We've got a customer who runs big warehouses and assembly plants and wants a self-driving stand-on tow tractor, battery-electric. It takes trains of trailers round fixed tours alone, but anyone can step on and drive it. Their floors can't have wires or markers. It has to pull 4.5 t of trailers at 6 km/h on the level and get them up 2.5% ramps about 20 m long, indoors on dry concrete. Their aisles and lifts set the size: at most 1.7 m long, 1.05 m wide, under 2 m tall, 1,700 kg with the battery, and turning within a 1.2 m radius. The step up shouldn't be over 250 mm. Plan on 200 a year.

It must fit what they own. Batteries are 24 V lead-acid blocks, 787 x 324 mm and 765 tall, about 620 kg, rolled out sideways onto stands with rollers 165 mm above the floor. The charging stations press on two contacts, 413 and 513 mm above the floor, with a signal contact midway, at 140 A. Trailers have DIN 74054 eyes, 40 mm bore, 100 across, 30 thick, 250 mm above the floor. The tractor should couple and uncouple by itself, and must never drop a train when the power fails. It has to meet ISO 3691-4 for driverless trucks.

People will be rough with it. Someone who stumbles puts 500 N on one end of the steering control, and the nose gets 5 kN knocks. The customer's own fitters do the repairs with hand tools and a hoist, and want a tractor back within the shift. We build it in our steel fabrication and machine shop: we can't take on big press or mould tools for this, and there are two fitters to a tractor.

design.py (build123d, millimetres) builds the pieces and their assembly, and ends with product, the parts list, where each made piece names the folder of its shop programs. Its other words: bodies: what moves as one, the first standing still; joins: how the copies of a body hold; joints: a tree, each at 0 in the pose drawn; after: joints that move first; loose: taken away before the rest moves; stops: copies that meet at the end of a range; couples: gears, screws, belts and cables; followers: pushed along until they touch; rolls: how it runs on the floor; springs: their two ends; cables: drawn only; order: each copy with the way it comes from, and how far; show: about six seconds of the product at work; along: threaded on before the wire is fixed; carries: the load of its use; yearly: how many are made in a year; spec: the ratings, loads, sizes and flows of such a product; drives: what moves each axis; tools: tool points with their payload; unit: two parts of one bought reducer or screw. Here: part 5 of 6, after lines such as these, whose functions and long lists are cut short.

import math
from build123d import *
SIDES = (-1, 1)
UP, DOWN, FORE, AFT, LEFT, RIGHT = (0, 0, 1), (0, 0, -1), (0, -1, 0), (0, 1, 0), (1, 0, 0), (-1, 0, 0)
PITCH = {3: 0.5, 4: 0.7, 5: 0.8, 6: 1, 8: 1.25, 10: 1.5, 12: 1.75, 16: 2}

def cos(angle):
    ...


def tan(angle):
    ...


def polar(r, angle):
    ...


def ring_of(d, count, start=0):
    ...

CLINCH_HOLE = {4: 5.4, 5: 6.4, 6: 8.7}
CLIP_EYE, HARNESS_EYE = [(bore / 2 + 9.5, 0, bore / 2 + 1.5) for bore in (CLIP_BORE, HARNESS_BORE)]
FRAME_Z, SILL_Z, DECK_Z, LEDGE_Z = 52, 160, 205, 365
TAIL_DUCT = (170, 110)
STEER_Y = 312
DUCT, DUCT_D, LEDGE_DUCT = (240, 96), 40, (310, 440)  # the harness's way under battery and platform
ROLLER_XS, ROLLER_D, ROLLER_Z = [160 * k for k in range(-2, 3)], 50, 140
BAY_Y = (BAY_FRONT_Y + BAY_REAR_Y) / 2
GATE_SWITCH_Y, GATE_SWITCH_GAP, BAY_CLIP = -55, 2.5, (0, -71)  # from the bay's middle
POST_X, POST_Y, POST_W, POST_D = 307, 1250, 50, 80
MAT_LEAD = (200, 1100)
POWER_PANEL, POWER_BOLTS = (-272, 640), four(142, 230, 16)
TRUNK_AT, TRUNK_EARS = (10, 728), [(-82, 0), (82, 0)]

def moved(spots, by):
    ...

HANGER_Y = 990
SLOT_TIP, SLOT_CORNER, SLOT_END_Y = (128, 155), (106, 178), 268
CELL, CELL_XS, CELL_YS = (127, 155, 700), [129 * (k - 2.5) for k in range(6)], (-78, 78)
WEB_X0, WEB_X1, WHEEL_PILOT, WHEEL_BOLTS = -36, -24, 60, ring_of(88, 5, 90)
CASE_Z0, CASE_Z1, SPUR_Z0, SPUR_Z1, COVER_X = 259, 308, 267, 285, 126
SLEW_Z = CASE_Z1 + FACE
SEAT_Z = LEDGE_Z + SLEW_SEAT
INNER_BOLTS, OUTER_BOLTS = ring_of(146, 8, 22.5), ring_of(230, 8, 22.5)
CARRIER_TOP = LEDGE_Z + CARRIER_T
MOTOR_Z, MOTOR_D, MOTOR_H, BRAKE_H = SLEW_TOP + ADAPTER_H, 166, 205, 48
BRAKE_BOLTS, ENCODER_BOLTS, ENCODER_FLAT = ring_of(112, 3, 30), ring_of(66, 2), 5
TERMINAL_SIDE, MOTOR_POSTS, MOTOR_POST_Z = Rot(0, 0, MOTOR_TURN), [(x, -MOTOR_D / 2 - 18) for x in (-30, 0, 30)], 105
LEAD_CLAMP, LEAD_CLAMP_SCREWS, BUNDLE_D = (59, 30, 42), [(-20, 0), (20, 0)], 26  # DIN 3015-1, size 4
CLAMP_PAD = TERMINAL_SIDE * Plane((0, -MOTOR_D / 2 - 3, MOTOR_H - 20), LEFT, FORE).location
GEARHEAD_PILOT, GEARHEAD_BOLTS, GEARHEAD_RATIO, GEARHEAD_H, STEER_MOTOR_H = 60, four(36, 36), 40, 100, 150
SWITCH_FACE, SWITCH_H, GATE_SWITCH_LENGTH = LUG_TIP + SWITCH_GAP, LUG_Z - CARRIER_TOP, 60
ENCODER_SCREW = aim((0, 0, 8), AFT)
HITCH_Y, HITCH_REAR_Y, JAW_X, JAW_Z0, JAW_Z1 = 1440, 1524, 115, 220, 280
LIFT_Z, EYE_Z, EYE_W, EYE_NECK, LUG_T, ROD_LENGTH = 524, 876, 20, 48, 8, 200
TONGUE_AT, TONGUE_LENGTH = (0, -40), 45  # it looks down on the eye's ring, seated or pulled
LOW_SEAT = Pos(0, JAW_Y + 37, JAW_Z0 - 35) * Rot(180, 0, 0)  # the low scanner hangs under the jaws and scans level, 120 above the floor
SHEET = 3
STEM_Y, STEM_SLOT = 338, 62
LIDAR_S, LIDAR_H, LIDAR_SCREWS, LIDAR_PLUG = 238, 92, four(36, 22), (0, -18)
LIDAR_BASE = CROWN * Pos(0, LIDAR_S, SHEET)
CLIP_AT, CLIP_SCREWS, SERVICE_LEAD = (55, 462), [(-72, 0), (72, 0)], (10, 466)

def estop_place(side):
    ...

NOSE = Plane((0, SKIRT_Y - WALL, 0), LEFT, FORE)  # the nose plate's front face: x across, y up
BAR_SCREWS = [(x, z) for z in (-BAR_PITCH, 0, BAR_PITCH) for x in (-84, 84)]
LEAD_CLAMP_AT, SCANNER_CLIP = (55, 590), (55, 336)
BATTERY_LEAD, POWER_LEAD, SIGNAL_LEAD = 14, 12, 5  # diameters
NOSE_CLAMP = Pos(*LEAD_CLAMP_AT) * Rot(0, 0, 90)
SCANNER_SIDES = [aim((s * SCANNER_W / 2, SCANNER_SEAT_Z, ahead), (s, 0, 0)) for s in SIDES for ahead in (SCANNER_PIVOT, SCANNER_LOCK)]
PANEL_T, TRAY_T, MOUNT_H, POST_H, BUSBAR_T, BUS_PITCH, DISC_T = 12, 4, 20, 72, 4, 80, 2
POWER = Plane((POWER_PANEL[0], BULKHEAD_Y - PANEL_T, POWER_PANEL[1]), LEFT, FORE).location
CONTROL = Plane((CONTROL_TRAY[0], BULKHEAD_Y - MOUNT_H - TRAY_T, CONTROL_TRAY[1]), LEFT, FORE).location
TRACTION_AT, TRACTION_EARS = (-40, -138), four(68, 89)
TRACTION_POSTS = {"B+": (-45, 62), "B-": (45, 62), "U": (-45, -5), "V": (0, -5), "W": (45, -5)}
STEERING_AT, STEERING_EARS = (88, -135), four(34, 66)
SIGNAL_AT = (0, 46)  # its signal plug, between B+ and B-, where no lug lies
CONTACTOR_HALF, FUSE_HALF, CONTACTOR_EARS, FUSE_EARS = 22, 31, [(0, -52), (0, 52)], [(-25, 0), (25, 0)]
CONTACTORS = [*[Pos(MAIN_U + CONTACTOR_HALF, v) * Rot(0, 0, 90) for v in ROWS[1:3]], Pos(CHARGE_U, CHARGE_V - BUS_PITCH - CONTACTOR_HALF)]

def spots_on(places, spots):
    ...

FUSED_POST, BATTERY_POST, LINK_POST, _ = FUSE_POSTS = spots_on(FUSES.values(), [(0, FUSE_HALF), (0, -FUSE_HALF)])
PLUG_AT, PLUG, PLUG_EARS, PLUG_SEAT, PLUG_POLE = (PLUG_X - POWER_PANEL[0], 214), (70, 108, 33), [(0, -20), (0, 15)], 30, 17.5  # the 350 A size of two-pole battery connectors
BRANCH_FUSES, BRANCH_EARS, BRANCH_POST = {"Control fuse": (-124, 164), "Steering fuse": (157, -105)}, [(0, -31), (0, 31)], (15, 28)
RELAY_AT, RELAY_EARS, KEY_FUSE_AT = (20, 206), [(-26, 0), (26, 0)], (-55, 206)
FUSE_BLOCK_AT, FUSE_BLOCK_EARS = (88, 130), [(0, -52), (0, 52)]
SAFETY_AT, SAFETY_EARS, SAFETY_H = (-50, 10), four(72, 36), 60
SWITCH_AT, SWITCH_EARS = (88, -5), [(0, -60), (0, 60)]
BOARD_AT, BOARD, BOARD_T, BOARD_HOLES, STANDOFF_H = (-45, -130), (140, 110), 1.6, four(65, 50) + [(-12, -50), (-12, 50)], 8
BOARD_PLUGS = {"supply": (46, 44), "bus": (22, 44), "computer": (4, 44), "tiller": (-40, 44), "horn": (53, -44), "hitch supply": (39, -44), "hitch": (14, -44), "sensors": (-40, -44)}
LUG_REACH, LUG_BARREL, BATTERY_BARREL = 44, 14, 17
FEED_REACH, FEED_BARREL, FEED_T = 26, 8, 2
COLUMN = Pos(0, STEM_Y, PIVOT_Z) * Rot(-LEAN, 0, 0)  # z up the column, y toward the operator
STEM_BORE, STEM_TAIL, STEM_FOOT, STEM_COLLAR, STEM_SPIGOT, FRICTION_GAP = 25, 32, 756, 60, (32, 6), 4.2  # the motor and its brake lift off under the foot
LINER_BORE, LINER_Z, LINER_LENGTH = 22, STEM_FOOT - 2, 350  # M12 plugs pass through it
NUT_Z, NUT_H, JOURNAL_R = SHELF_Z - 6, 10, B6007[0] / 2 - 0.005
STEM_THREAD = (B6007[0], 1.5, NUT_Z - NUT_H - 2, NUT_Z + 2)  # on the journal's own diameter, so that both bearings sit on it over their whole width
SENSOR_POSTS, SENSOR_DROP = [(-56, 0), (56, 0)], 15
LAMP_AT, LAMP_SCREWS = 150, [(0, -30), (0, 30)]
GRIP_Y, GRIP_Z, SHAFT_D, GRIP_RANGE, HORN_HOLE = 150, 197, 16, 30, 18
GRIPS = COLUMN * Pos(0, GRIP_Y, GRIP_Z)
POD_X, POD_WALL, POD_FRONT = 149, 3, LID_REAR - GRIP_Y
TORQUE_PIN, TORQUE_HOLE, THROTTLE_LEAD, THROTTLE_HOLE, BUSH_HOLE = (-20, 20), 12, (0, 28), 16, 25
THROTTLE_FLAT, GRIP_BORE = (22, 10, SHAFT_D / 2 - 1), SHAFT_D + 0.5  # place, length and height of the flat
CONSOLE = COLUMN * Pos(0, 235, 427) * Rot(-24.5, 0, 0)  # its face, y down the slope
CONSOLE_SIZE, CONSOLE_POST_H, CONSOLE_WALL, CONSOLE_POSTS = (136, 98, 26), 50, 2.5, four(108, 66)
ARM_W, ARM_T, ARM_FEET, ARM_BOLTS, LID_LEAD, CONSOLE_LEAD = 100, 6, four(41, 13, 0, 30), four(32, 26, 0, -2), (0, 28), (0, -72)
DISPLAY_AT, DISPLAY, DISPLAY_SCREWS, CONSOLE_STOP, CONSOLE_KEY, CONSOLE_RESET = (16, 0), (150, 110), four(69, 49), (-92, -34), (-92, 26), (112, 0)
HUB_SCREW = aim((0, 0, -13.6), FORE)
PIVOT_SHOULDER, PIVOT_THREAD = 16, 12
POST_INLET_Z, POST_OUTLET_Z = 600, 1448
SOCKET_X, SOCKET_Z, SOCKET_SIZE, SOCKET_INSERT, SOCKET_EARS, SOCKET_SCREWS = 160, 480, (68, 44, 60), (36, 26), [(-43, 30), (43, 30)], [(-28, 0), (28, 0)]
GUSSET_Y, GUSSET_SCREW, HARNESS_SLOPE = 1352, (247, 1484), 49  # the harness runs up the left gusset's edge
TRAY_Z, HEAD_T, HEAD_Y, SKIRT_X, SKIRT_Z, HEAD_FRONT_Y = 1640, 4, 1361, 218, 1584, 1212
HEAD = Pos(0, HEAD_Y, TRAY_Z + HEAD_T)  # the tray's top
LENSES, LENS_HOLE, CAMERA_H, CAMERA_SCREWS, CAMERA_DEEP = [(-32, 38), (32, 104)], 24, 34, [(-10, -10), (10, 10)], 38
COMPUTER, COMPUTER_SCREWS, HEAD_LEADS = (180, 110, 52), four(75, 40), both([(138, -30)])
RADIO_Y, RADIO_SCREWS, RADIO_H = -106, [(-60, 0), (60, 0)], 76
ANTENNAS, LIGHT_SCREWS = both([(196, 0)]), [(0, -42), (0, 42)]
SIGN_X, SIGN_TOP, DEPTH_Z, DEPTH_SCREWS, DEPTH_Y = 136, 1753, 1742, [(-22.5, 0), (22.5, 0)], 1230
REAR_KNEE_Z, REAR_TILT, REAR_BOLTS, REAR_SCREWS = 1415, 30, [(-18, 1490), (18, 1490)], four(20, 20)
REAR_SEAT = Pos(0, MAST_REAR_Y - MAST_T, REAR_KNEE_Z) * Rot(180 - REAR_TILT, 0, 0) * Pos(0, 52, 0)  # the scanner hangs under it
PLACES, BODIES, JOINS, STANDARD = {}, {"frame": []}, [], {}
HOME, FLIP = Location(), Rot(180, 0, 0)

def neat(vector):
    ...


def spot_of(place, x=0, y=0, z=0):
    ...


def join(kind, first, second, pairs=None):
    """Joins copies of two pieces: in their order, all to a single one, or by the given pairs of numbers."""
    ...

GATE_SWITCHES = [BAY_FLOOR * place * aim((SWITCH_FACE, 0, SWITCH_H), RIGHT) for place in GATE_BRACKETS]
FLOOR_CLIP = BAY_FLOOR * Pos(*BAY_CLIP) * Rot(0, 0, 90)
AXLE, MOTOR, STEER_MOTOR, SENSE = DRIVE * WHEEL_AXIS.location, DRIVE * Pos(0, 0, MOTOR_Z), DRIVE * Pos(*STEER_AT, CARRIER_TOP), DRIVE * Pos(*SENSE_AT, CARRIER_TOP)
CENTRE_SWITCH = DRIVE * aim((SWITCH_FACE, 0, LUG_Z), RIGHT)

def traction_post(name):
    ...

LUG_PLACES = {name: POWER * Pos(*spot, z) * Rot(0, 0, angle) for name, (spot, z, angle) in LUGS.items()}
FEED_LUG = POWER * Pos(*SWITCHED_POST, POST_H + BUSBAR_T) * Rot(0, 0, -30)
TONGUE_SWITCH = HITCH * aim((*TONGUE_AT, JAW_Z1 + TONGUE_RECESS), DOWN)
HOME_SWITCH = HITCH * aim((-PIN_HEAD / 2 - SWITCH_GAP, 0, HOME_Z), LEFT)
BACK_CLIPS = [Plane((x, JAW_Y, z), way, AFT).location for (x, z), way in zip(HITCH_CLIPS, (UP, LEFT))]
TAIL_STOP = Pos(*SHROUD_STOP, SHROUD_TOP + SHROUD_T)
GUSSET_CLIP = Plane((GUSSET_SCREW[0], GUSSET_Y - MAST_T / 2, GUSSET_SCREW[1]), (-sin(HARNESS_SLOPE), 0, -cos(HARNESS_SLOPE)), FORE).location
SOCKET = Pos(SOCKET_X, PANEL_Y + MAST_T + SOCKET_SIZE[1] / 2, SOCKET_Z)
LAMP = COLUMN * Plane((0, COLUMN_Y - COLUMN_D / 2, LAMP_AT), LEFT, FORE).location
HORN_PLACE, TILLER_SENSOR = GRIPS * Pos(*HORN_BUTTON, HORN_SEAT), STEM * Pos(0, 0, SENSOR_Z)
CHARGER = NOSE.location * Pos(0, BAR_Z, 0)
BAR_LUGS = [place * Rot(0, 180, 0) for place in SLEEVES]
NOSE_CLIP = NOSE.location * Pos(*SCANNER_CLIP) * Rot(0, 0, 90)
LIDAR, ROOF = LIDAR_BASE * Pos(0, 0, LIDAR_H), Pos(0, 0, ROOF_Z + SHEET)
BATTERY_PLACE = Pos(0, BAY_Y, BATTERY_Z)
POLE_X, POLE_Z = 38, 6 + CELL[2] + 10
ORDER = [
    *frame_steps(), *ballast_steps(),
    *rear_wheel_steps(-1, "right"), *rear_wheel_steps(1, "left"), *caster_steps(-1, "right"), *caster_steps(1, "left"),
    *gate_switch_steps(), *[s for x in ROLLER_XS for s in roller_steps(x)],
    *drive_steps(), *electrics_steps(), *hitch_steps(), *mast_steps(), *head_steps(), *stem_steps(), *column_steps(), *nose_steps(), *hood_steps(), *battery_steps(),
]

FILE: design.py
WELDS = {
    "Belly plate": ["Roller rail", "Front bulkhead", "Rear bulkhead", "Side plate"],
    "Side plate": ["Front bulkhead", "Rear bulkhead", "Nose skirt", "Drive ledge", "Caster shelf", "Platform deck", "Tail plate"],
    "Front bulkhead": ["Drive ledge", "Caster shelf"],
    "Nose skirt": ["Drive ledge"],
    "Rear bulkhead": ["Wheel cheek", "Platform deck"],
    "Platform deck": ["Wheel cheek", "Tail plate", "Harness hanger"],
    "Bumper band": ["Bottom guard", "Cover sill"],
    "Hitch back": ["Lower jaw", "Upper jaw", "Actuator lug"],
    "Hitch funnel": ["Lower jaw", "Upper jaw"],
    "Upper jaw": ["Switch lug"],
    "Hitch shroud": ["Shroud cap"],
    "Mast post": ["Mast foot", "Back panel", "Mast canopy", "Mast crown", "Side camera bracket"],
    "Mast canopy": ["Mast crown", "Mast gusset"],
    "Mast crown": ["Mast gusset"],
    "Head skirt": ["Head tray", "Head sign"],
    "Tiller stem": ["Tilt block"],
    "Tiller column": ["Pivot boss"],
    "Guard lid": ["Tiller column", "Guard band", "Floor post", "Grip rib"],
    "Hood wall": ["Hood crown", "Hood shoulder", "Hood foot", "Cover stop"],
    "Hood cheek": ["Hood crown", "Hood shoulder"],
    "Deck cover": ["Deck web"],
}
for first, others in WELDS.items():
    for second in others:
        join("weld", first, second)
for first, second in (("Hood pin", "Drive ledge"), ("Wheel bearing outer ring", "Rear hub"), ("Tyre band", "Drive hub"), ("Steering lug", "Motor adapter"), ("Stop post", "Drive carrier"),
                      ("Board standoff", "Control tray"), ("Guide bush", "Guide boss"), ("Tray bush", "Head tray"), ("Arm bush", "Console arm"), ("Stem bearing outer ring", "Stem housing"), ("Tiller stop", "Stem housing"),
                      ("Stem pin", "Tiller stem"), ("Shaft bush", "Guard band"), ("Rib bush", "Grip rib"), ("Pin handle", "Hitch pin"), ("Threaded insert", "Upper pod"),
                      ("Lift pin", "Actuator rod"), ("Torque bush", "Guard lid"), ("Throttle bush", "Guard lid"), ("Throttle sensor", "Torque bush"),
                      ("Input bearing inner ring", "Input pinion"), ("Clinch nut M4", "Deck cover"), ("Clinch nut M6", "Guard lid")):
    count = len(PLACES[first])
    join("press", first, second, [(k + 1, k * len(PLACES[second]) // count + 1) for k in range(count)])
join("press", "Input pinion", "Traction rotor")
join("weld", "Bumper shelf", "Bottom guard", [(1, 1), (2, 1)])
join("weld", "Bumper shelf", "Bumper band", [(3, 1), (4, 1)])
for k, jaw in enumerate(("Upper jaw", "Lower jaw"), 1):
    for first in ("Guide boss", "Jaw lip"):
        join("weld", first, jaw, [(k, 1)])
join("press", "Clinch nut M5", "Hood crown", [(1, 1), (2, 1)])
join("press", "Clinch nut M5", "Lidar cradle", [(k, 1) for k in range(3, 7)])
for second in ("Battery roller", "Roller axle"):
    join("press", "Roller bearing", second, [(k + 1, k // 2 + 1) for k in range(2 * len(ROLLER_XS))])
for k, (second, number) in enumerate((("Front bulkhead", 1), ("Rear bulkhead", 1), ("Drive ledge", 2), ("Tail plate", 1), ("Harness hanger", 1)), 1):
    join("press", "Duct bush", second, [(k, number)])
for k, (second, number) in enumerate((("Mast post", 2), ("Mast post", 2), ("Tiller column", 1)), 1):
    join("press", "Lead bush", second, [(k, number)])
for second in ("Roller axle", "Battery gate"):
    join("rests", second, "Roller rail", [(k + 1, rail) for k in range(len(PLACES[second])) for rail in (1, 2)])
join("rests", "Battery tray", "Battery roller")
join("overmould", "Backrest pad", "Pad plate")
join("glue", "Magnet", "Cover stop", [(k + 1, k // 2 + 1) for k in range(4)])
join("glue", "Top insert", "Hood crown")
join("glue", "Stem liner", "Tiller stem")
join("snap", "Battery plug", "Tractor plug")

# ---------------------------------------------------------------- materials, finishes and bought parts

BLACK, BLUE, YELLOW, ZINC, CASE, GREY = "#2a2a2c paint", "#0f7fc0 paint", "#d8c020 paint", "zinc steel", "#1c1c1e plastic", "#6e7378 paint"
STEEL, LIGHT_SHEET, LIGHT_BAR = "mild steel S235", "aluminium 5052-H32", "aluminium 6061-T6"
MADE = [
    (STEEL, BLACK, ["Belly plate", "Roller rail", "Front bulkhead", "Rear bulkhead", "Side plate", "Caster shelf", "Nose skirt", "Drive ledge", "Wheel cheek", "Tail plate", "Platform deck", "Harness hanger",
                    "Bumper band", "Bottom guard", "Bumper shelf", "Rear guard", "Battery gate", "Drive carrier", "Nose plate", "Hitch back", "Lower jaw", "Upper jaw", "Hitch funnel", "Guide boss", "Actuator lug",
                    "Jaw lip", "Switch lug", "Hitch shroud", "Shroud cap", "Low bracket", "Cover sill", "Grip rib",
                    "Mast foot", "Mast post", "Back panel", "Mast canopy", "Mast crown", "Mast gusset", "Side camera bracket", "Rear bracket", "Head tray", "Head skirt", "Head sign",
                    "Tiller bracket", "Tilt block", "Tiller column", "Pivot boss", "Guard band", "Guard lid", "Guard floor", "Floor post", "Console arm",
                    "Lidar bracket", "Lidar cradle", "Deck cover", "Deck web", "Ballast block"]),
    ("structural steel S355", BLACK, ["Tiller stem"]),
    (STEEL, BLUE, ["Hood wall", "Hood crown", "Hood shoulder", "Hood cheek", "Hood foot", "Cover stop", "Nose cover"]),
    (STEEL, YELLOW, ["Edge trim"]),
    (STEEL, ZINC, ["Axle keeper", "Bearing spacer", "Distance ring", "Battery roller", "Roller axle", "Switch bracket", "Pinion washer", "Control tray", "Scanner bracket", "Stem spacer",
                   "Bumper packer", "Pad shim", "Spring ring"]),
    ("spring steel", ZINC, ["Pin spring"]),
    (STEEL, "steel", ["Pad plate"]),
    ("steel C45", "blackened steel", ["Drive hub", "Motor adapter", "Stem housing", "Grip shaft", "Encoder pinion", "Clamp washer"]),
    ("alloy steel 42CrMo4", "blackened steel", ["Rear axle", "Steering ring", "Steering pinion", "Hitch pin"]),
    ("stainless steel 304", "stainless steel", ["Pilot strip", "Friction plate"]),
    ("phosphor bronze", "bronze", ["Guide bush"]),
    ("copper", "copper", ["Charge bar", "Contact sleeve"]),
    ("copper", "#b01818 paint", ["Busbar"]),
    (LIGHT_BAR, "aluminium", ["Heat plate"]),
    (LIGHT_BAR, "black anodised aluminium", ["Head spacer"]),
    (LIGHT_SHEET, "black anodised aluminium", ["Stereo bracket", "Camera bridge", "Console face", "Console plate", "Facet plate"]),
    ("acetal (POM)", CASE, ["Twist grip", "Gate pad"]),
    ("phenolic laminate", CASE, ["Charge block"]),
    ("ABS", "#242426 plastic", ["Top insert", "Camera housing", "Console tub", "Upper pod", "Lower pod"]),
    ("foam", "#161618 plastic", ["Backrest pad"]),
    ("felt", "grey felt", ["Friction ring"]),
    ("FR4", "green plastic", ["Interface board"]),
]


def tapped(m, spots, top, depth, place=HOME):
    return [{"male": False, "d": m, "pitch": PITCH[m], "from": spot_of(place, *spot, top), "to": spot_of(place, *spot, top - depth)} for spot in spots]


def thread(d, pitch, start, end, male=True):
    return [{"male": male, "d": d, "pitch": pitch, "from": [0, 0, start], "to": [0, 0, end]}]


GEARBOX = "upright spur and bevel drive gearbox 22.3:1, 680 N m, 1500 kg wheel load"
TRACTION_MOTOR, STEERING_MOTOR = "AC traction motor 24 V 3.8 kW 3200 rpm", "steering motor 24 V 0.5 kW 3000 rpm with planetary reducer 40:1"
BRAKE, MOTOR_ENCODER = "spring-applied brake 24 V 40 W 14 N m", "hollow-shaft safety encoder 24 V, SIL 2, sine and cosine, with a second output for the motor controller"
SLEWING_RING, ANGLE_ENCODER = "sealed four-point slewing bearing 110 x 256 x 37", "multi-turn absolute safety encoder 24 V, two channels, CANopen Safety, 58 mm"
CASTER, ACTUATOR = "spring-loaded swivel caster 90 x 50, 450 kg, 500 N preload, 20 N/mm, 30 mm travel", "self-locking screw actuator 24 V 60 W 750 N, 100 mm, with end switches"
TRACTION_BATTERY, STOP_BUTTON = "lead-acid traction battery 24 V 750 Ah", "emergency stop button 22 mm, two NC contacts"
LIDAR_UNIT, SCANNER, LAMP_UNIT = "16-line lidar 24 V 8 W, 103 mm", "safety laser scanner 24 V 7 W, with switched safety fields to 5 m", "LED marker lamp 24 V 2 W"
TILLER_ENCODER, THROTTLE = "hollow-shaft Hall angle sensor 5 V, two channels with a lead each", "hollow-shaft Hall throttle 5 V with torque pin, two return springs, two channels with a lead each"
PLUG_UNIT, TYRE = "two-pole battery connector 350 A", "press-on tyre 10 x 4 x 6.5 inch, rubber on a steel band"
LOAD_WHEEL, STEM_BEARING = "load wheel 152 x 76, polyurethane on cast iron, 900 kg at 8 km/h, bored for two 6205", "sealed ball bearing 6007, 35 x 62 x 14"
MAST_CONNECTOR = "screw-locked rectangular connector IP65 for power, signals, CAN and Ethernet"
# name: what is ordered, finish, material, grams, threads
BOUGHT = {
    "Gearbox case": (GEARBOX, GREY, "cast iron", 24000, tapped(10, INNER_BOLTS, CASE_Z1, 20)),
    "Gearbox cover": (GEARBOX, GREY, "cast iron", 1500),
    "Wheel axle": (GEARBOX, "steel", "steel", 5200, tapped(12, WHEEL_BOLTS, -9, 15)),
    "Axle bearing cone": (GEARBOX, "steel", "steel", 90),
    "Axle bearing cup": (GEARBOX, "steel", "steel", 190),
    "Axle seal": (GEARBOX, "black rubber", "rubber NBR", 20),
    "Lay shaft": (GEARBOX, "steel", "steel", 2300),
    "Lay bearing cone": (GEARBOX, "steel", "steel", 30),
    "Lay bearing cup": (GEARBOX, "steel", "steel", 70),
    "Input pinion": (GEARBOX, "steel", "steel", 900),
    "Input bearing inner ring": (GEARBOX, "steel", "steel", 50),
    "Input bearing outer ring": (GEARBOX, "steel", "steel", 105),
    "Input seal": (GEARBOX, "black rubber", "rubber NBR", 20),
    "Drive tyre": (TYRE, "#222222 plastic", "rubber", 2900),
    "Tyre band": (TYRE, "steel", "steel", 2500),
    "Slewing inner ring": (SLEWING_RING, "steel", "steel", 4300),
    "Slewing outer ring": (SLEWING_RING, "steel", "steel", 5800, tapped(10, OUTER_BOLTS, SEAT_Z, SEAT_Z - SLEW_Z - 3)),
    "Traction stator": (TRACTION_MOTOR, GREY, "steel", 22000, tapped(6, BRAKE_BOLTS, MOTOR_H, 16) + tapped(6, LEAD_CLAMP_SCREWS, 0, 10, CLAMP_PAD)),
    "Clamp half": ("half of a rubber-lined clamp DIN 3015-1, size 4, 26 mm", CASE, "PP", 18),
    "Traction rotor": (TRACTION_MOTOR, "steel", "steel", 9500),
    "Brake body": (BRAKE, ZINC, "steel", 3200, tapped(4, ENCODER_BOLTS, BRAKE_H, 10)),
    "Brake disc": (BRAKE, "dark grey plastic", "steel", 400),
    "Motor encoder": (MOTOR_ENCODER, CASE, "aluminium", 160),
    "Encoder hub": (MOTOR_ENCODER, "steel", "steel", 45, tapped(4, [(0, 0)], 15, 9, ENCODER_SCREW)),
    "Gearhead case": (STEERING_MOTOR, GREY, "steel", 2400),
    "Gearhead output": (STEERING_MOTOR, "steel", "steel", 2000, tapped(8, [(0, 0)], CASE_Z1 + 19.5 - CARRIER_TOP, 20)),
    "Steering stator": (STEERING_MOTOR, BLACK, "steel", 2900),
    "Steering rotor": (STEERING_MOTOR, "steel", "steel", 1100),
    "Steering encoder": (ANGLE_ENCODER, "aluminium", "aluminium", 380),
    "Encoder shaft": (ANGLE_ENCODER, "steel", "steel", 70),
    "Proximity switch": ("inductive proximity switch M12 24 V, flush, range 4 mm", "nickel", "brass", 25, thread(12, 1, 0, -32)),
    "Gate switch": ("fail-safe inductive switch M12 24 V, two outputs, on from 0.5 to 4 mm", "nickel", "brass", 45, thread(12, 1, 0, -GATE_SWITCH_LENGTH)),
    "Tongue switch": ("optical proximity switch M12 24 V with background suppression, 10 to 45 mm", "nickel", "brass", 30, thread(12, 1, 0, -TONGUE_LENGTH)),
    "Rear hub": (LOAD_WHEEL, GREY, "cast iron", 5970),
    "Rear tread": (LOAD_WHEEL, "#8c887a plastic", "TPU", 490),
    "Caster plate": (CASTER, ZINC, "steel", 1500),
    "Caster plunger": (CASTER, ZINC, "steel", 900),
    "Caster spring": (CASTER, "blackened steel", "spring steel", 400),
    "Caster fork": (CASTER, ZINC, "steel", 700),
    "Caster wheel": (CASTER, "#4a4a46 plastic", "TPU", 600),
    "Dome screw": ("button head socket screw M16 x 30", ZINC, "steel", 75, thread(16, 2, 0, -30)),
    "Duct bush": ("rubber cable grommet 40 mm, 12 deep", "black rubber", "rubber", 8),
    "Tray bush": ("rubber cable grommet 40 mm, 4 deep", "black rubber", "rubber", 5),
    "Arm bush": ("rubber cable grommet 25 mm, 10 deep", "black rubber", "rubber", 4),
    "Lead bush": ("rubber cable grommet 25 mm, 4 deep", "black rubber", "rubber", 3),
    "Torque bush": ("rubber grommet 12 mm, 4 deep", "black rubber", "rubber", 1),
    "Throttle bush": ("rubber cable grommet 16 mm, 4 deep", "black rubber", "rubber", 2),
    "Battery tray": (TRACTION_BATTERY, "#202022 paint", "steel", 62000),
    "Battery lid": (TRACTION_BATTERY, "#202022 paint", "steel", 5500),
    "Battery cell": (TRACTION_BATTERY, "#c8c8c0 plastic", "PP", 45800),
    "Cell link": (TRACTION_BATTERY, CASE, "copper", 200),
    "Pole boot": (TRACTION_BATTERY, CASE, "copper", 90),
    "End link": (TRACTION_BATTERY, CASE, "copper", 450),
    "Battery plug": (f"{PLUG_UNIT}, free half", CASE, "PC", 380),
    "Tractor plug": (f"{PLUG_UNIT}, panel half", "#1c5a38 plastic", "PC", 380),
    "Traction controller": ("AC motor controller 24 V, 550 A phase peak, battery current limited to 260 A, CAN, with logic supply input and precharge", CASE, "aluminium", 2800, tapped(8, TRACTION_POSTS.values(), POST_H, 18)),
    "Steering controller": ("steering controller 24 V 70 A, CAN, with logic supply input and precharge", CASE, "aluminium", 800),
    "Contactor": ("contactor 24 V 350 A with mirror contact", CASE, "PA6", 650, tapped(8, [(0, s * CONTACTOR_HALF) for s in SIDES], POST_H, 18)),
    "Main fuse": ("fuse 300 A in its holder", CASE, "PA6", 220, tapped(8, [(0, s * FUSE_HALF) for s in SIDES], POST_H, 18)),
    "Charge fuse": ("fuse 175 A in its holder", CASE, "PA6", 220, tapped(8, [(0, s * FUSE_HALF) for s in SIDES], POST_H, 18)),
    "Control fuse": ("bolt-down fuse 30 A in its holder", CASE, "PA6", 45),
    "Steering fuse": ("bolt-down fuse 60 A in its holder", CASE, "PA6", 45),
    "Key fuse": ("blade fuse 3 A in its holder", CASE, "PA6", 20),
    "Cable clip": ("screw-down saddle with cable tie, for bundles to 13 mm", CASE, "PA6", 2),
    "Harness clip": ("rubber-lined P-clip 18 mm", CASE, "steel", 9),
    "Static strap": ("conductive rubber earthing strap 25 x 3", "black rubber", "rubber", 15),
    "Steering lug": ("hardened dowel pin ISO 8734 12 x 65", "steel", "bearing steel 100Cr6", 57),
    "Stop post": ("hardened dowel pin ISO 8734 16 x 60", "steel", "bearing steel 100Cr6", 94),
    "Tiller stop": ("hardened dowel pin ISO 8734 10 x 40", "steel", "bearing steel 100Cr6", 24),
    "Stem pin": ("hardened dowel pin ISO 8734 10 x 35", "steel", "bearing steel 100Cr6", 21),
    "Stem bearing inner ring": (STEM_BEARING, "steel", "bearing steel 100Cr6", 50),
    "Stem bearing outer ring": (STEM_BEARING, "steel", "bearing steel 100Cr6", 105),
    "Stem nut": ("self-locking slotted bearing nut M35 x 1.5", ZINC, "steel", 75, thread(*STEM_THREAD[:2], 0, NUT_H, False)),
    "Stem liner": ("polyamide tube 25 x 22, 350 long", CASE, "PA6", 42),
    "Pin handle": ("spring pin ISO 8752 12 x 100", ZINC, "spring steel", 56),
    "Lift pin": ("spring pin ISO 8752 8 x 45", ZINC, "spring steel", 11),
    "Spring washer": ("conical spring washer DIN 6796 M8, drawn pressed flat", ZINC, "spring steel", 3),
    "Thick washer": ("thick washer DIN 7349 M8", ZINC, "steel", 9),
    "Battery lug": ("crimp lug 70 mm2 M8", "tin", "copper", 42),
    "Feed lug": ("crimp lug 10 mm2 M8", "tin", "copper", 8),
    "Key relay": ("relay 24 V 40 A with 30 s off-delay", CASE, "PA6", 70),
    "Cable duct": ("cable duct 56 x 60, 140 long, with mounting ears", "#8a8c90 plastic", "PVC", 110),
    "Mast socket": (f"{MAST_CONNECTOR}, surface housing", GREY, "aluminium", 190, tapped(4, SOCKET_SCREWS, 10, 10)),
    "Mast plug": (f"{MAST_CONNECTOR}, hood", GREY, "aluminium", 130),
    "Cable lug": ("crimp lug 50 mm2 M8", "tin", "copper", 30),
    "Converter": ("isolated DC converter 24 V to 24 V 200 W", "aluminium", "aluminium", 650),
    "Fuse block": ("six-way blade fuse block 24 V 30 A, with negative bus", CASE, "PA6", 140),
    "Safety controller": ("two-channel safety controller 24 V 5 W, CANopen Safety, with speed monitor, two analogue inputs and five relay outputs of 6 A", "#e0c018 plastic", "PC", 520),
    "Network switch": ("five-port Ethernet switch 24 V 3 W, with 24 V on each port", GREY, "aluminium", 260),
    "Horn": ("horn 24 V 30 W", CASE, "steel", 240),
    "Rubber mount": ("rubber mount 22 x 20 M6", "black rubber", "rubber", 18, thread(6, 1, 0, -10) + thread(6, 1, MOUNT_H, MOUNT_H - 10, False)),
    "Actuator case": (ACTUATOR, GREY, "aluminium", 1300),
    "Actuator rod": (ACTUATOR, "stainless steel", "steel", 300),
    "Safety mat": ("pressure-sensitive safety mat 24 V", "#1a1a1a plastic", "rubber", 4300),
    "Front scanner": (SCANNER, "#e0c018 paint", "aluminium", 1000, [hole for side in SCANNER_SIDES for hole in tapped(6, [(0, 0)], 0, 10, side)]),
    "Scanner window": (SCANNER, "#101012 plastic", "PC", 150),
    "Lidar body": (LIDAR_UNIT, "aluminium", "aluminium", 780, tapped(6, [(0, 0)], 9, 9)),
    "Lidar window": (LIDAR_UNIT, "#10305a plastic", "PC", 50),
    "Lidar plug": ("M12 panel connector with its plug", "nickel", "brass", 40, thread(12, 1, 0, -12)),
    "Stop body": (STOP_BUTTON, "chrome", "zinc", 60, thread(22, 1.5, 1, -14)),
    "Stop head": (STOP_BUTTON, "#d02818 plastic", "PA6", 15),
    "Stop legend": ("legend disc 50 mm for a stop button", "#e8c818 plastic", "ABS", 2),
    "Panel nut": ("panel nut M22 x 1.5", ZINC, "zinc", 8, thread(22, 1.5, 0, 6, False)),
    "Horn button": ("push button 22 mm 24 V", CASE, "PA6", 25, thread(22, 1.5, 0, -16)),
    "Reset button": ("push button 22 mm 24 V", "#1858b0 plastic", "PA6", 25, thread(22, 1.5, 0, -16)),
    "Key switch": ("key switch 22 mm 24 V: off, manual, automatic", "chrome", "zinc", 60, thread(22, 1.5, 0, -14)),
    "Service dock": ("service socket with order clip", CASE, "ABS", 120),
    "Tiller sensor": (TILLER_ENCODER, CASE, "PA6", 90),
    "Tiller sensor hub": (TILLER_ENCODER, "aluminium", "aluminium", 35, tapped(4, [(0, 0)], 23, 7, HUB_SCREW)),
    "Throttle sensor": (THROTTLE, CASE, "PA6", 150),
    "Throttle hub": (THROTTLE, "aluminium", "aluminium", 55, tapped(4, [(THROTTLE_FLAT[0], 0)], -SHAFT_D / 2, 6)),
    "Shaft bush": ("plastic flange bush 16 x 18 x 4", CASE, "acetal (POM)", 1),
    "Rib bush": ("plastic flange bush 16 x 18 x 9", CASE, "acetal (POM)", 1),
    "Pivot screw": ("shoulder screw 16 x 16, M12 x 12", ZINC, "steel", 70, thread(12, 1.75, -PIVOT_SHOULDER, -PIVOT_SHOULDER - PIVOT_THREAD)),
    "Clamp lever": ("adjustable clamping lever M10 x 25", CASE, "zinc", 190, thread(10, 1.5, 0, -25)),
    "Column lamp": (LAMP_UNIT, CASE, "ABS", 25),

    "Lamp lens": (LAMP_UNIT, "#d8d8d8 plastic", "PC", 8),
    "Display": ("touch display 6 inch 24 V 6 W", "#0c1014 plastic", "aluminium", 450, tapped(3, DISPLAY_SCREWS, 0, 8)),
    "Console spacer": ("hexagon spacer M5 x 50", ZINC, "steel", 18, thread(5, 0.8, 0, 12.5, False) + thread(5, 0.8, CONSOLE_POST_H, CONSOLE_POST_H - 12.5, False)),
    "Console sleeve": ("spacer sleeve 5.3 x 12 x 2.5", ZINC, "steel", 2),
    "Sensor spacer": ("hexagon spacer M5 x 15 with stud", ZINC, "steel", 6, thread(5, 0.8, 0, -8) + thread(5, 0.8, SENSOR_DROP, SENSOR_DROP - 12.5, False)),
    "Housing spacer": ("hexagon spacer M4 x 35 with stud", ZINC, "steel", 11, thread(4, 0.7, 0, -6) + thread(4, 0.7, 35, 25, False)),
    "Stereo camera": ("machine-vision camera 5 V 1.5 W with wide lens", "#101012 plastic", "aluminium", 45, tapped(3, CAMERA_SCREWS, 7, 7)),
    "Depth camera": ("depth camera 5 V 3 W", "aluminium", "aluminium", 75, tapped(3, DEPTH_SCREWS, 6, 6)),
    "Rear scanner": ("safety laser scanner 24 V 4 W, with switched fields", CASE, "aluminium", 250, tapped(3, REAR_SCREWS, 7, 7)),
    "Vision computer": ("fanless vision computer 24 V 45 W, with Ethernet and isolated CAN", BLACK, "aluminium", 1400, tapped(4, COMPUTER_SCREWS, 9, 9)),
    "Radio": ("Wi-Fi client 24 V 6 W", CASE, "aluminium", 420, tapped(4, RADIO_SCREWS, 0, 9)),
    "Antenna": ("Wi-Fi puck antenna M16", CASE, "ABS", 60, thread(16, 1.5, 0, -13)),
    "Light bar": ("LED status and turn lamp 24 V 3 W", "#3a6a48 plastic", "PC", 25, tapped(3, LIGHT_SCREWS, 7, 7)),
}
STANDARD |= {
    "Hood pin": "ISO2338 10x30", **{f"Clinch nut M{m}": f"CLINCH M{m}" for m in CLINCH_HOLE}, **{f"Washer M{m}": f"ISO7089 M{m}" for m in (8, 10)}, **{f"Lock nut M{m}": f"ISO7040 M{m}" for m in (6, 8, 16)},
    "Wheel bearing inner ring": "BEARING 6205", "Wheel bearing outer ring": "BEARING 6205",
    "Roller bearing": "BEARING 6004", "Board standoff": "STANDOFF M3x12", "Magnet": "MAGNET 10x3", "Threaded insert": "INSERT M4x8", "Switch nut": "ISO4035 M12x1", "Antenna nut": "ISO4035 M16x1.5",
    "Encoder clip": "DIN6799 8", "Facet screw": "TAPPING 2.9x6.5", "Eye nut": "ISO7040 M10", "Nut M5": "ISO4032 M5", "Nut M8": "ISO4032 M8",
}
PIECES = {
    **{name: {"folder": name.lower().replace(" ", "_"), "material": material, "finish": finish} for material, finish, names in MADE for name in names},
    **{name: dict(zip(("bought", "finish", "material", "grams", "threads"), facts)) for name, facts in BOUGHT.items()},
    **{name: {"bought": norm, "finish": ZINC} for name, norm in STANDARD.items()},
}


# ---------------------------------------------------------------- cables

RED, DARK, DATA = "#a01818 plastic", "black rubber", "#4a88a8 plastic"
ROW_OUT = [SAFETY_H + 18 + 9 * row for row in range(3)]  # how far each row of the duct's cables runs ahead of the control tray
# The motor's leads are laid up as one bundle in a braided sleeve. 600 of it lie free between the two clamps, and bend at 90 or more from lock to lock
MOTOR_LOOP = [((240, 130, 608), (8, 5, 6)), ((217, 230, 732), (-8, 3, 3))]  # points and headings, steered straight ahead
LOOP_NORMAL = Vector(0, 4, -3)
PHASE_R, SIGNAL_R = POWER_LEAD / 2 / cos(30), (BUNDLE_D - SIGNAL_LEAD) / 2  # three phases in trefoil, and a signal lead in each valley
OUT = {"mat": 80, "tongue": 52, "low scanner": 96, "bus": 96, "high scanner": 112, "hitch": 100, "stop": 120, "network": 124, "pin": 132, "right gate": 148, "left gate": 156, "supply": 144}  # how far ahead of the control tray each drops to the ledge
# where each cable lies in the bushes under battery and platform
IN_BUSH = dict(zip(("hitch", "network", "bus", "tongue", "stop", "pin", "supply", "high scanner", "mat", "low scanner", "right gate", "spare", "left gate"),
                   [(0, 0), *ring_of(16, 6), *ring_of(28, 6, 30)]))


def run(d, corners, body="frame", radius=0):
    """Points and headings along straight legs, joined by bends of 3.5 diameters or the given radius."""
    points = [Vector(*corner) for corner in corners]
    legs = [b - a for a, b in zip(points, points[1:])]
    room = [leg.length * (0.48 if 0 < k < len(legs) - 1 else 0.96) for k, leg in enumerate(legs)]
    marks = [(points[0], legs[0])]
    for k, corner in enumerate(points[1:-1]):
        reach = min((radius or 3.5 * d) * tan(legs[k].get_angle(legs[k + 1]) / 2), room[k], room[k + 1])
        marks += [(corner - legs[k].normalized() * reach, legs[k]), (corner + legs[k + 1].normalized() * reach, legs[k + 1])]
    return [[body, neat(point), neat(way.normalized())] for point, way in marks + [(points[-1], legs[-1])]]


def cable(d, *corners, finish=DARK, body="frame", radius=0, then=()):
    return {"d": d, "finish": finish, "through": run(d, corners, body, radius) + list(then)}


def from_lug(name, straight=45):
    barrel = BATTERY_BARREL if "battery" in name else LUG_BARREL
    return [spot_of(LUG_PLACES[name], LUG_REACH + k, 0, barrel / 2) for k in (0, straight)]


def on_panel(spot, *outs):
    return [spot_of(POWER, *spot, out) for out in outs]


def from_board(plug, out, shift=0):
    u, v = BOARD_PLUGS[plug]
    return [spot_of(CONTROL * Pos(*BOARD_AT), u + shift, v, STANDOFF_H + BOARD_T + k) for k in (0, out)]


def to_switch(port, out=85):
    return [spot_of(CONTROL * Pos(*SWITCH_AT), 0, 19 * port, z) for z in (out, 35)]


def to_safety(terminal, row, out=ROW_OUT[0]):
    return [spot_of(CONTROL * Pos(*SAFETY_AT), 14 * (terminal - 4), 36 * row, z) for z in (out, SAFETY_H)]


def to_fuse_block(way, out, u=16):
    return [spot_of(CONTROL * Pos(*FUSE_BLOCK_AT), u, 13 * (way - 2.5), z) for z in (out, 26)]


def to_relay(u, out, v=0):
    return [spot_of(CONTROL * Pos(*RELAY_AT), u, v, z) for z in (out, 42)]


def to_key_fuse(u, v, out):
    return [spot_of(CONTROL * Pos(*KEY_FUSE_AT), u, v, z) for z in (out, 22)]


def in_duct(row, lane):
    """Through the duct, from the power panel's side to the control tray's. Row 0 lies at the back and lane 0 lowest."""
    y, z, ahead = 454 - 9 * row, TRUNK_AT[1] + 8 * (lane - 2), spot_of(CONTROL, z=ROW_OUT[row])[1]
    return [(x, y, z) for x, y in ((9 * row - 175, ahead - 12), (9 * row - 175, y), (140 - 9 * row, y), (140 - 9 * row, ahead))]


def across_bay(row, lane, *way):
    """From a terminal of the power panel (u, v, height) by further corners (u, v), in a plane ahead of the panel, into the duct."""
    duct = in_duct(row, lane)
    x, y, z = duct[0]
    corners = [(POWER_PANEL[0] + u, y, POWER_PANEL[1] + v) for u, v, *_ in way]
    return [spot_of(POWER, *way[0]), *corners, (min(max(corners[-1][0], x - 150), x - 45), y, z), *duct]


def under_battery(name, start):
    """From the control tray down through the ledge, and back through the front bulkhead."""
    a, b = IN_BUSH[name]
    return [*start, (LEDGE_DUCT[0] + a, start[-1][1], 450 + b), *[(LEDGE_DUCT[0] + a, LEDGE_DUCT[1] + b, z) for z in (410 + b / 2, 280)],
            *[(DUCT[0] + a, 400 + b, z) for z in (190, DUCT[1] + b)]]


def to_hanger(name, start):
    a, b = IN_BUSH[name]
    return [*under_battery(name, start), (DUCT[0] + a, HANGER_Y + 22, DUCT[1] + b)]


def to_tail(name, start, high):
    """On through the tail plate, and up behind it."""
    a, b = IN_BUSH[name]
    return [*to_hanger(name, start), *[(TAIL_DUCT[0] + a, y, z) for y, z in ((1230, TAIL_DUCT[1] + b), (1354 - b, TAIL_DUCT[1] + b), (1354 - b, high))]]


def up_the_mast(d, name, start, outlet, end, **more):
    """Two cables that meet in the mast's connector; the second runs up inside the left post, from bush to bush, and on through the gusset's clip."""
    (u, w), (a, b), (x, y, z) = outlet, IN_BUSH[name], spot_of(SOCKET)
    low, high, clip = POST_INLET_Z - w, POST_OUTLET_Z + w, Vector(spot_of(GUSSET_CLIP, HARNESS_EYE[0] - w, 0, HARNESS_EYE[2] - u))
    slant = [(clip.X + (clip.Z - z) / tan(HARNESS_SLOPE), clip.Y, z) for z in (high, 1580)]
    return [cable(d, *to_tail(name, start, 345), *[(x + a - 8, y - b, z - SOCKET_SIZE[2] - k) for k in (20, 0)], **more),
            cable(d, (x + w, y + u, z + SOCKET_SIZE[2]), (x + w, y + u, low), (POST_X + u, y + u, low), (POST_X + u, POST_Y - w, low), (POST_X + u, POST_Y - w, high),
                  (POST_X + u, clip.Y, high), *slant, *end, **more)]


def to_motor(d, r, angle, start, end, **more):
    """One lead of the bundle, at r and angle in its section: through the clamp on the nose plate, round the loop, and down through the clamp on the motor."""
    def at(point, way, out=r):
        return neat(Plane(point, Vector(way).cross(LOOP_NORMAL), way).from_local_coords(polar(out, angle)))

    half, eye = LEAD_CLAMP[1] / 2, LEAD_CLAMP[2] / 2
    x, y, z = spot_of(NOSE.location * NOSE_CLAMP, z=eye)
    gather = [at((-150, y, z), LEFT, r if d == POWER_LEAD else 2.2 * r), at((-70, y, z), LEFT), at((x + half, y, z), LEFT)]
    drop = [at(spot_of(MOTOR * CLAMP_PAD, 0, k, eye), DOWN) for k in (half, -half - 20)]
    return cable(d, *start, *gather, **more, then=[*[["frame", at(*mark), neat(Vector(mark[1]).normalized())] for mark in MOTOR_LOOP], *run(d, [*drop, *end], "steering")])


def power_cables():
    plug_x, plug_y, plug_z = spot_of(POWER, *PLUG_AT, PLUG[2] / 2)
    cables = []
    for pole, s, finish in (("+", -1, RED), ("-", 1, DARK)):
        x, cell, top = plug_x + s * PLUG_POLE, spot_of(BATTERY_PLACE, CELL_XS[0] - POLE_X + 15, CELL_YS[s > 0], POLE_Z + 22), 1090 - 14 * s
        end, ahead = from_lug(f"battery {pole}", 48)
        down = [(x, plug_y, ahead[2])] if s < 0 else [(x, plug_y, 720)]
        bar, start = BAR_LUGS[s < 0], from_lug(f"charger {pole}")
        level, drop = spot_of(bar)[2], (start[1][0] - 10, 215 + 14 * s)
        cables += [
            cable(BATTERY_LEAD, cell, (-240, 682 + 16 * s, cell[2]), (x, 655, top), (x, plug_y, top), (x, plug_y, plug_z + 1.5 * PLUG[1]), finish=finish, radius=85),
            cable(BATTERY_LEAD, (x, plug_y, plug_z - PLUG[1] / 2), *down, ahead, end, finish=finish),
            cable(POWER_LEAD, *start, (*drop, start[1][2]), (*drop, max(level, 450)), (-165, 147, level), (-55, 147, level), *[spot_of(bar, LUG_REACH + k, 0, LUG_BARREL / 2) for k in (40, 0)], finish=finish),
        ]
    on_motor = lambda *p: spot_of(MOTOR * TERMINAL_SIDE, *p)
    for k, (phase, stud) in enumerate(zip("UVW", MOTOR_POSTS)):
        start = from_lug(phase)
        riser = [(start[1][0], 140 + 16 * k, z) for z in (start[1][2], 583 + 11 * (k > 0))]
        cables.append(to_motor(POWER_LEAD, PHASE_R, 180 - 120 * k, [*start, *riser], [on_motor(*stud, MOTOR_POST_Z + z) for z in (16, 0)], finish="#d86a10 plastic"))
    steering = lambda u, row, *outs: on_panel((STEERING_AT[0] + u, STEERING_AT[1] + 36 * row), *outs, 56)
    signal = lambda v: (TRACTION_AT[0] + SIGNAL_AT[0], TRACTION_AT[1] + SIGNAL_AT[1] + v)
    branch = lambda name, s: moved([(0, s * BRANCH_POST[0])], BRANCH_FUSES[name])[0]
    coil = lambda k: (*spots_on([CONTACTORS[k]], [(22 - 44 * k, 36)])[0], 58)
    from_duct = lambda row, lane, *end: [*end[::-1], *in_duct(row, lane)[:0:-1], (9 * row - 175, 400, TRUNK_AT[1] + 8 * (lane - 2))]
    bolt, minus = POST_H + BUSBAR_T + DISC_T + 5, traction_post("B-")

    def up_the_motor(x, y, high, r):
        """Out from under the clamp, up beside it, and in to the brake or the encoder."""
        inward = r / math.hypot(x, y)
        return [on_motor(x, y, MOTOR_H - 55), on_motor(x, y, MOTOR_H + high), on_motor(x * inward, y * inward, MOTOR_H + high)]

    charge_coil = in_duct(1, 1)[1:]
    return cables + [
        cable(POWER_LEAD, *from_lug("link to the main fuse", 40), *from_lug("link to the charge fuse", 30)[::-1], finish=RED),
        cable(7, *[spot_of(FEED_LUG, FEED_REACH + k, 0, FEED_BARREL / 2) for k in (0, 18)], *on_panel((45, 50), 126), *on_panel((75, 42), 126), *on_panel((105, 25), 98), *on_panel(branch("Steering fuse", 1), 98, BRANCH_POST[1]), finish=RED),
        cable(7, *on_panel(branch("Steering fuse", -1), BRANCH_POST[1], 85), *steering(22, 0, 85), finish=RED),
        cable(7, *on_panel(minus, bolt + BUSBAR_T, 115), *steering(-22, 0, 115)),
        cable(8, *steering(22, 1, 110)[::-1], spot_of(STEER_MOTOR, 0, 52, 296), spot_of(STEER_MOTOR, z=296), spot_of(STEER_MOTOR, z=GEARHEAD_H + STEER_MOTOR_H + 14)),
        cable(5, spot_of(SENSE, z=52), spot_of(SENSE, z=85), (-228, 250, 475), (-228, 345, 469), *steering(-16, -1, 95)),
        cable(5, *on_panel(signal(-6), 68, 105), *steering(16, -1, 105)),
        to_motor(SIGNAL_LEAD, SIGNAL_R, 240, [*on_panel(signal(-20), 68, 284), (-235, 175, 565)], up_the_motor(-64, -70, BRAKE_H + 10, 27)),
        to_motor(SIGNAL_LEAD, SIGNAL_R, 120, [*from_duct(1, 0, *to_safety(2, 0, ROW_OUT[1])), (-175, 350, 700), (-245, 200, 660), (-215, 110, 620)], up_the_motor(-46, -108, BRAKE_H + 10, 27)),
        to_motor(SIGNAL_LEAD, SIGNAL_R, 0, [*from_duct(0, 4, *to_safety(6, 1)), (-190, 340, 775), (-215, 200, 680), (-195, 125, 630)], up_the_motor(48, -108, BRAKE_H - 15, 64)),
        cable(5, *on_panel(FUSED_POST, bolt + BUSBAR_T, 108), *on_panel(branch("Control fuse", 1), 108, BRANCH_POST[1]), finish=RED),
        cable(5, *across_bay(1, 4, (*branch("Control fuse", -1), BRANCH_POST[1])), *to_relay(-10, ROW_OUT[1]), finish=RED),
        cable(5, *to_relay(10, 75)[::-1], *to_fuse_block(5, 75), finish=RED),
        cable(5, spot_of(CONTROL * Pos(*RELAY_AT), -18, 0, 14), spot_of(CONTROL * Pos(*KEY_FUSE_AT), 20, 0, 14), finish=RED),  # from the relay's input to the key's fuse
        cable(3, *to_key_fuse(-10, 6, 62)[::-1], *to_relay(0, 62, 8)),  # the key cable's switched core runs on to the relay's coil
        cable(3, *to_relay(0, 62, -8)[::-1], *to_fuse_block(1, 62, 11)),  # the return of its coil and timer, to the terminal of the lead from B-
        cable(5, *across_bay(1, 2, (*minus, bolt + BUSBAR_T)), *to_fuse_block(1, ROW_OUT[1])),
        cable(4, *across_bay(1, 3, (*signal(20), 68), (-22, -50)), *to_fuse_block(2, ROW_OUT[1]), finish=RED),
        cable(5, *across_bay(0, 0, (*signal(8), 68), (-12, -56)), *to_safety(0, 1)),
        *[cable(4, *across_bay(0, k + 1, coil(k), (-62 - 12 * k, 62 + 18 * k)), *to_safety(k + 1, 1)) for k in range(2)],
        cable(4, (-160, charge_coil[0][1], spot_of(POWER * CONTACTORS[2], y=42)[2]), (-160, *charge_coil[0][1:]), *charge_coil[1:], *to_safety(4, 1, ROW_OUT[1])),
    ]


def control_cables():
    tray = lambda u, v, z=16: spot_of(CONTROL, u, v, z)
    stop = lambda s: [spot_of(estop_place(s), z=z) for z in (-34, -54)]
    from_scanner = lambda x, a: [(x, NOSE.origin.Y - CLIP_EYE[2], SLOT_TIP[1] + 116), *[spot_of(NOSE_CLIP, CLIP_EYE[0] + a, SCANNER_CLIP[0] - reach, CLIP_EYE[2]) for reach in (x, 190 - 4 * a)],
                                 (200, 125 + 2 * a, 405 + a), (320, 260 + 4 * a, 430 + 2 * a)]
    to_computer = lambda x, y, high: [(x, HEAD_Y + y, 1618), spot_of(HEAD, x, y, high), spot_of(HEAD, COMPUTER[0] / 2, y, high)]
    pilot = lambda z: spot_of(CHARGER, BAR_SCREWS[1][0], 0, z)
    (_, clip_y, clip_z), (mid_x, *_) = (spot_of(place, *CLIP_EYE) for place in BACK_CLIPS)
    from_safety = lambda *terminal: to_safety(*terminal)[::-1]
    behind_switch = lambda place, length, reach=19: [spot_of(place, z=-length - z) for z in (reach, 0)]
    up_the_back = lambda a, z: [*[(x, clip_y, clip_z + a) for x in (110, mid_x + a)], (mid_x + a, clip_y, z)]
    gate_y, (_, floor_y, floor_z) = BAY_Y + GATE_SWITCH_Y, spot_of(FLOOR_CLIP, *CLIP_EYE)
    into_bay = lambda name, start: [*under_battery(name, start), (DUCT[0] + IN_BUSH[name][0], gate_y, DUCT[1] + IN_BUSH[name][1])]
    right_stop, sensor, (lead_x, lead_y) = in_duct(0, 3), spot_of(TILLER_SENSOR, 24, 24, -4), HEAD_LEADS[0]
    return [
        cable(6, tray(60, 140), tray(27, 140)),
        cable(6, tray(-40, 95), tray(-40, 60)),
        cable(5, tray(10, 95), tray(10, 76), tray(72, 76), tray(72, 47)),
        cable(5, *to_fuse_block(3, ROW_OUT[0])[::-1], *to_safety(8, 1), finish=RED),
        cable(6, *from_board("supply", 40), tray(33, -50, 56), tray(33, 60, 56), *to_fuse_block(0, 56)),
        cable(5, *from_board("bus", 80), *to_safety(6, -1)),
        cable(5, *from_board("hitch supply", 80), *to_safety(7, -1), finish=RED),
        cable(4, *from_board("horn", 30), tray(33, -150, 40), tray(33, -135, 10), tray(58, -135, 10)),
        cable(4, *from_board("sensors", 50, 5), (215, STEER_Y, 460), spot_of(CENTRE_SWITCH, z=-58), spot_of(CENTRE_SWITCH, z=-32)),
        cable(4, sensor, (32, 375, sensor[2]), (30, 415, 750), (30, 470, 750), (115, 470, 750), (115, 470, 500), (115, 420, 476), *from_board("sensors", 32, -5)[::-1]),
        cable(4, spot_of(TILLER_SENSOR, 30, 16, -4), (44, 365, sensor[2]), (35.5, 415, 751), (35.5, 463, 751), (100, 463, 751), (100, 463, 690), (100, 412, 684), (150, 384, 672), *to_safety(1, 0)),
        cable(5, *stop(1), (322, 352, 868), (322, 352, 760), *to_safety(7, 1, 110)),
        cable(5, *stop(-1), (-309, right_stop[0][1], 868), (-290, *right_stop[0][1:]), *right_stop, *to_safety(3, 1)),
        cable(5, spot_of(ROOF, *SERVICE_LEAD), (*SERVICE_LEAD, 932), (SERVICE_LEAD[0], 420, 905), (130, 380, 880), (300, 325, 850), (370, 340, 790), *to_switch(2, 122)),
        cable(6, *[spot_of(LIDAR_BASE, *LIDAR_PLUG, z) for z in (SHEET + 44, LIDAR_H)]),
        cable(6, *[spot_of(LIDAR_BASE, *LIDAR_PLUG, z) for z in (-9, -32)], (130, 250, 825), (250, 280, 820), (360, 300, 740), *to_switch(1, 162)),
        cable(6, *from_scanner(15, -3), (400, 340, 560), (400, 360, 645), *to_switch(0, 102)),
        cable(5, *from_scanner(0, 3), (250, 300, 560), *to_safety(3, -1, 140)),
        cable(4, pilot(-14), pilot(-45), (170, 180, 480), (200, 300, 560), *to_safety(2, -1, 140)),
        cable(5, *to_hanger("mat", from_safety(8, -1, OUT["mat"])), (*MAT_LEAD, DUCT[1] + 24), (*MAT_LEAD, DECK_Z)),
        cable(4, *into_bay("left gate", from_safety(1, -1, OUT["left gate"])), *behind_switch(GATE_SWITCHES[1], GATE_SWITCH_LENGTH)),
        cable(4, *into_bay("right gate", from_safety(0, -1, OUT["right gate"])), *[(x, floor_y, floor_z) for x in (150, -260)], *behind_switch(GATE_SWITCHES[0], GATE_SWITCH_LENGTH)),
        cable(8, *to_tail("hitch", from_board("hitch", OUT["hitch"], -6), clip_z + 2.5), *up_the_back(2.5, 620), (47, HITCH_Y, 620), (47, HITCH_Y, EYE_Z - EYE_NECK - 149)),
        cable(5, *to_tail("stop", from_safety(8, 0, OUT["stop"]), clip_z - 4), *up_the_back(-4, 780), *[spot_of(TAIL_STOP, z=z) for z in (-70, -34)]),
        cable(4, *to_tail("tongue", from_board("hitch", OUT["tongue"], 6), clip_z - 13), (40, clip_y + 8, clip_z - 13), (24, 1385, 358), *behind_switch(TONGUE_SWITCH, TONGUE_LENGTH, 22)),
        cable(4, *to_tail("pin", from_safety(7, 0, OUT["pin"]), clip_z - 20), (100, clip_y + 10, clip_z - 20), (-72, clip_y + 10, clip_z - 20), *behind_switch(HOME_SWITCH, 32, 16)),
        cable(5, *to_tail("low scanner", from_safety(4, -1, OUT["low scanner"]), LOW_SEAT.position.Z - 20), *[spot_of(LOW_SEAT, x, 0, 20) for x in (70, 30)]),
        *up_the_mast(7, "network", to_switch(-2, OUT["network"])[::-1], (4, -3), to_computer(lead_x - 4, lead_y + 4, 32)),
        *up_the_mast(7, "supply", [tray(-20, 140, z) for z in (40, OUT["supply"])], (-4, -3), to_computer(lead_x - 4, lead_y - 6, 32), finish=RED),
        *up_the_mast(5, "bus", from_board("computer", OUT["bus"]), (-3, 4.5), to_computer(lead_x + 5, lead_y - 6, 44)),
        *up_the_mast(5, "high scanner", from_safety(5, -1, OUT["high scanner"]), (3, 4.5),
                     [(135, 1345.5, 1592), (100, 1345.5, 1595), (34, 1490, 1595), *[spot_of(REAR_SEAT, x, 0, 20) for x in (52, 30)]]),
    ]


def tiller_cables():
    # throttle, horn button and lamp are spliced to the board's cable behind the display, where all are drawn to end
    column, console, pod = (lambda *p, place=place: spot_of(place, *p) for place in (COLUMN, CONSOLE, GRIPS))
    into_console = lambda x, y, z: [column(x, LID_LEAD[1] + y, 305), console(x, CONSOLE_LEAD[1] + y, -90), console(x, CONSOLE_LEAD[1] + y, z)]
    to_display = lambda x, y=0: [*into_console(x, y, -44 + 1.5 * y), *[console(x + 20 - 6 * y, -30 - y, z) for z in (-46, -25)]]
    to_button = lambda spot, x, y: [*into_console(x, y, -45 + y), console(*spot, -50), console(*spot, -34)]
    splice = lambda first, second, deep: cable(3, *[console(*spot, z) for spot, z in ((first, -deep), (first, -44), (second, -44), (second, -34))], body="column")

    def through_stem(d, x, y, lane, start, end, forward=True):
        *_, corner, ahead = in_duct(2, lane)
        return cable(d, *start[::-1], *[ahead, corner] * forward, (x, *corner[1:]), (x, STEM_Y + y, corner[2]), (x, STEM_Y + y, STEM_FOOT),
                     then=[["stem", (x, STEM_Y + y, LINER_Z + LINER_LENGTH), UP], *run(d, [column(x, y - 20, 110), column(x, y - 14, 140), column(x, LID_LEAD[1] + y, 225), *end], "column")])

    return [
        through_stem(4, 8.4, 0, 0, [(110, 436, 712), (110, 436, 650), (130, 400, 645), *to_safety(0, 0)], [pod(0, POD_FRONT + 6, THROTTLE_LEAD[1] - 2.5)], False),  # the throttle's second channel
        through_stem(6, 3.2, -3.2, 1, [(122, 436, 720), (122, 436, 590), *from_board("tiller", 40)[::-1]], to_display(3.2, -3.2), False),
        through_stem(5, -3.2, -3.2, 2, to_safety(5, 1, ROW_OUT[2]), to_button(CONSOLE_STOP, -3.2, -3.2)),
        through_stem(5, 3.2, 3.2, 3, [(300, 366, 736), *to_switch(-1, ROW_OUT[2])], to_display(3.2, 3.2)),
        through_stem(4, -3.2, 3.2, 4, [(170, 366, 744), *to_key_fuse(-10, -3, ROW_OUT[2])], to_button(CONSOLE_KEY, -3.2, 3.2)),
        cable(4, pod(0, POD_FRONT + 6, THROTTLE_LEAD[1] + 2.5), column(7.9, LID_LEAD[1], GRIP_Z + THROTTLE_LEAD[1] + 2.5), *into_console(7.9, 0, -48), console(60, -70, -46), *[console(76, -40, z) for z in (-46, -25)], body="column"),
        cable(3, spot_of(LAMP), spot_of(LAMP, z=-14), column(-10, -20, LAMP_AT + 10), column(-8.2, LID_LEAD[1], 225), *into_console(-8.2, 0, -46), *[console(-30, -30, z) for z in (-46, -25)], body="column"),
        cable(3, pod(10, 10, 42), pod(34, 10, 42), pod(34, -36, 30), pod(16, -36, 30), body="column"),
        splice(moved([CONSOLE_KEY], (-6, 0))[0], moved([CONSOLE_STOP], (-6, 0))[0], 34),
        splice(CONSOLE_RESET, moved([CONSOLE_KEY], (4, 6))[0], 26),
    ]
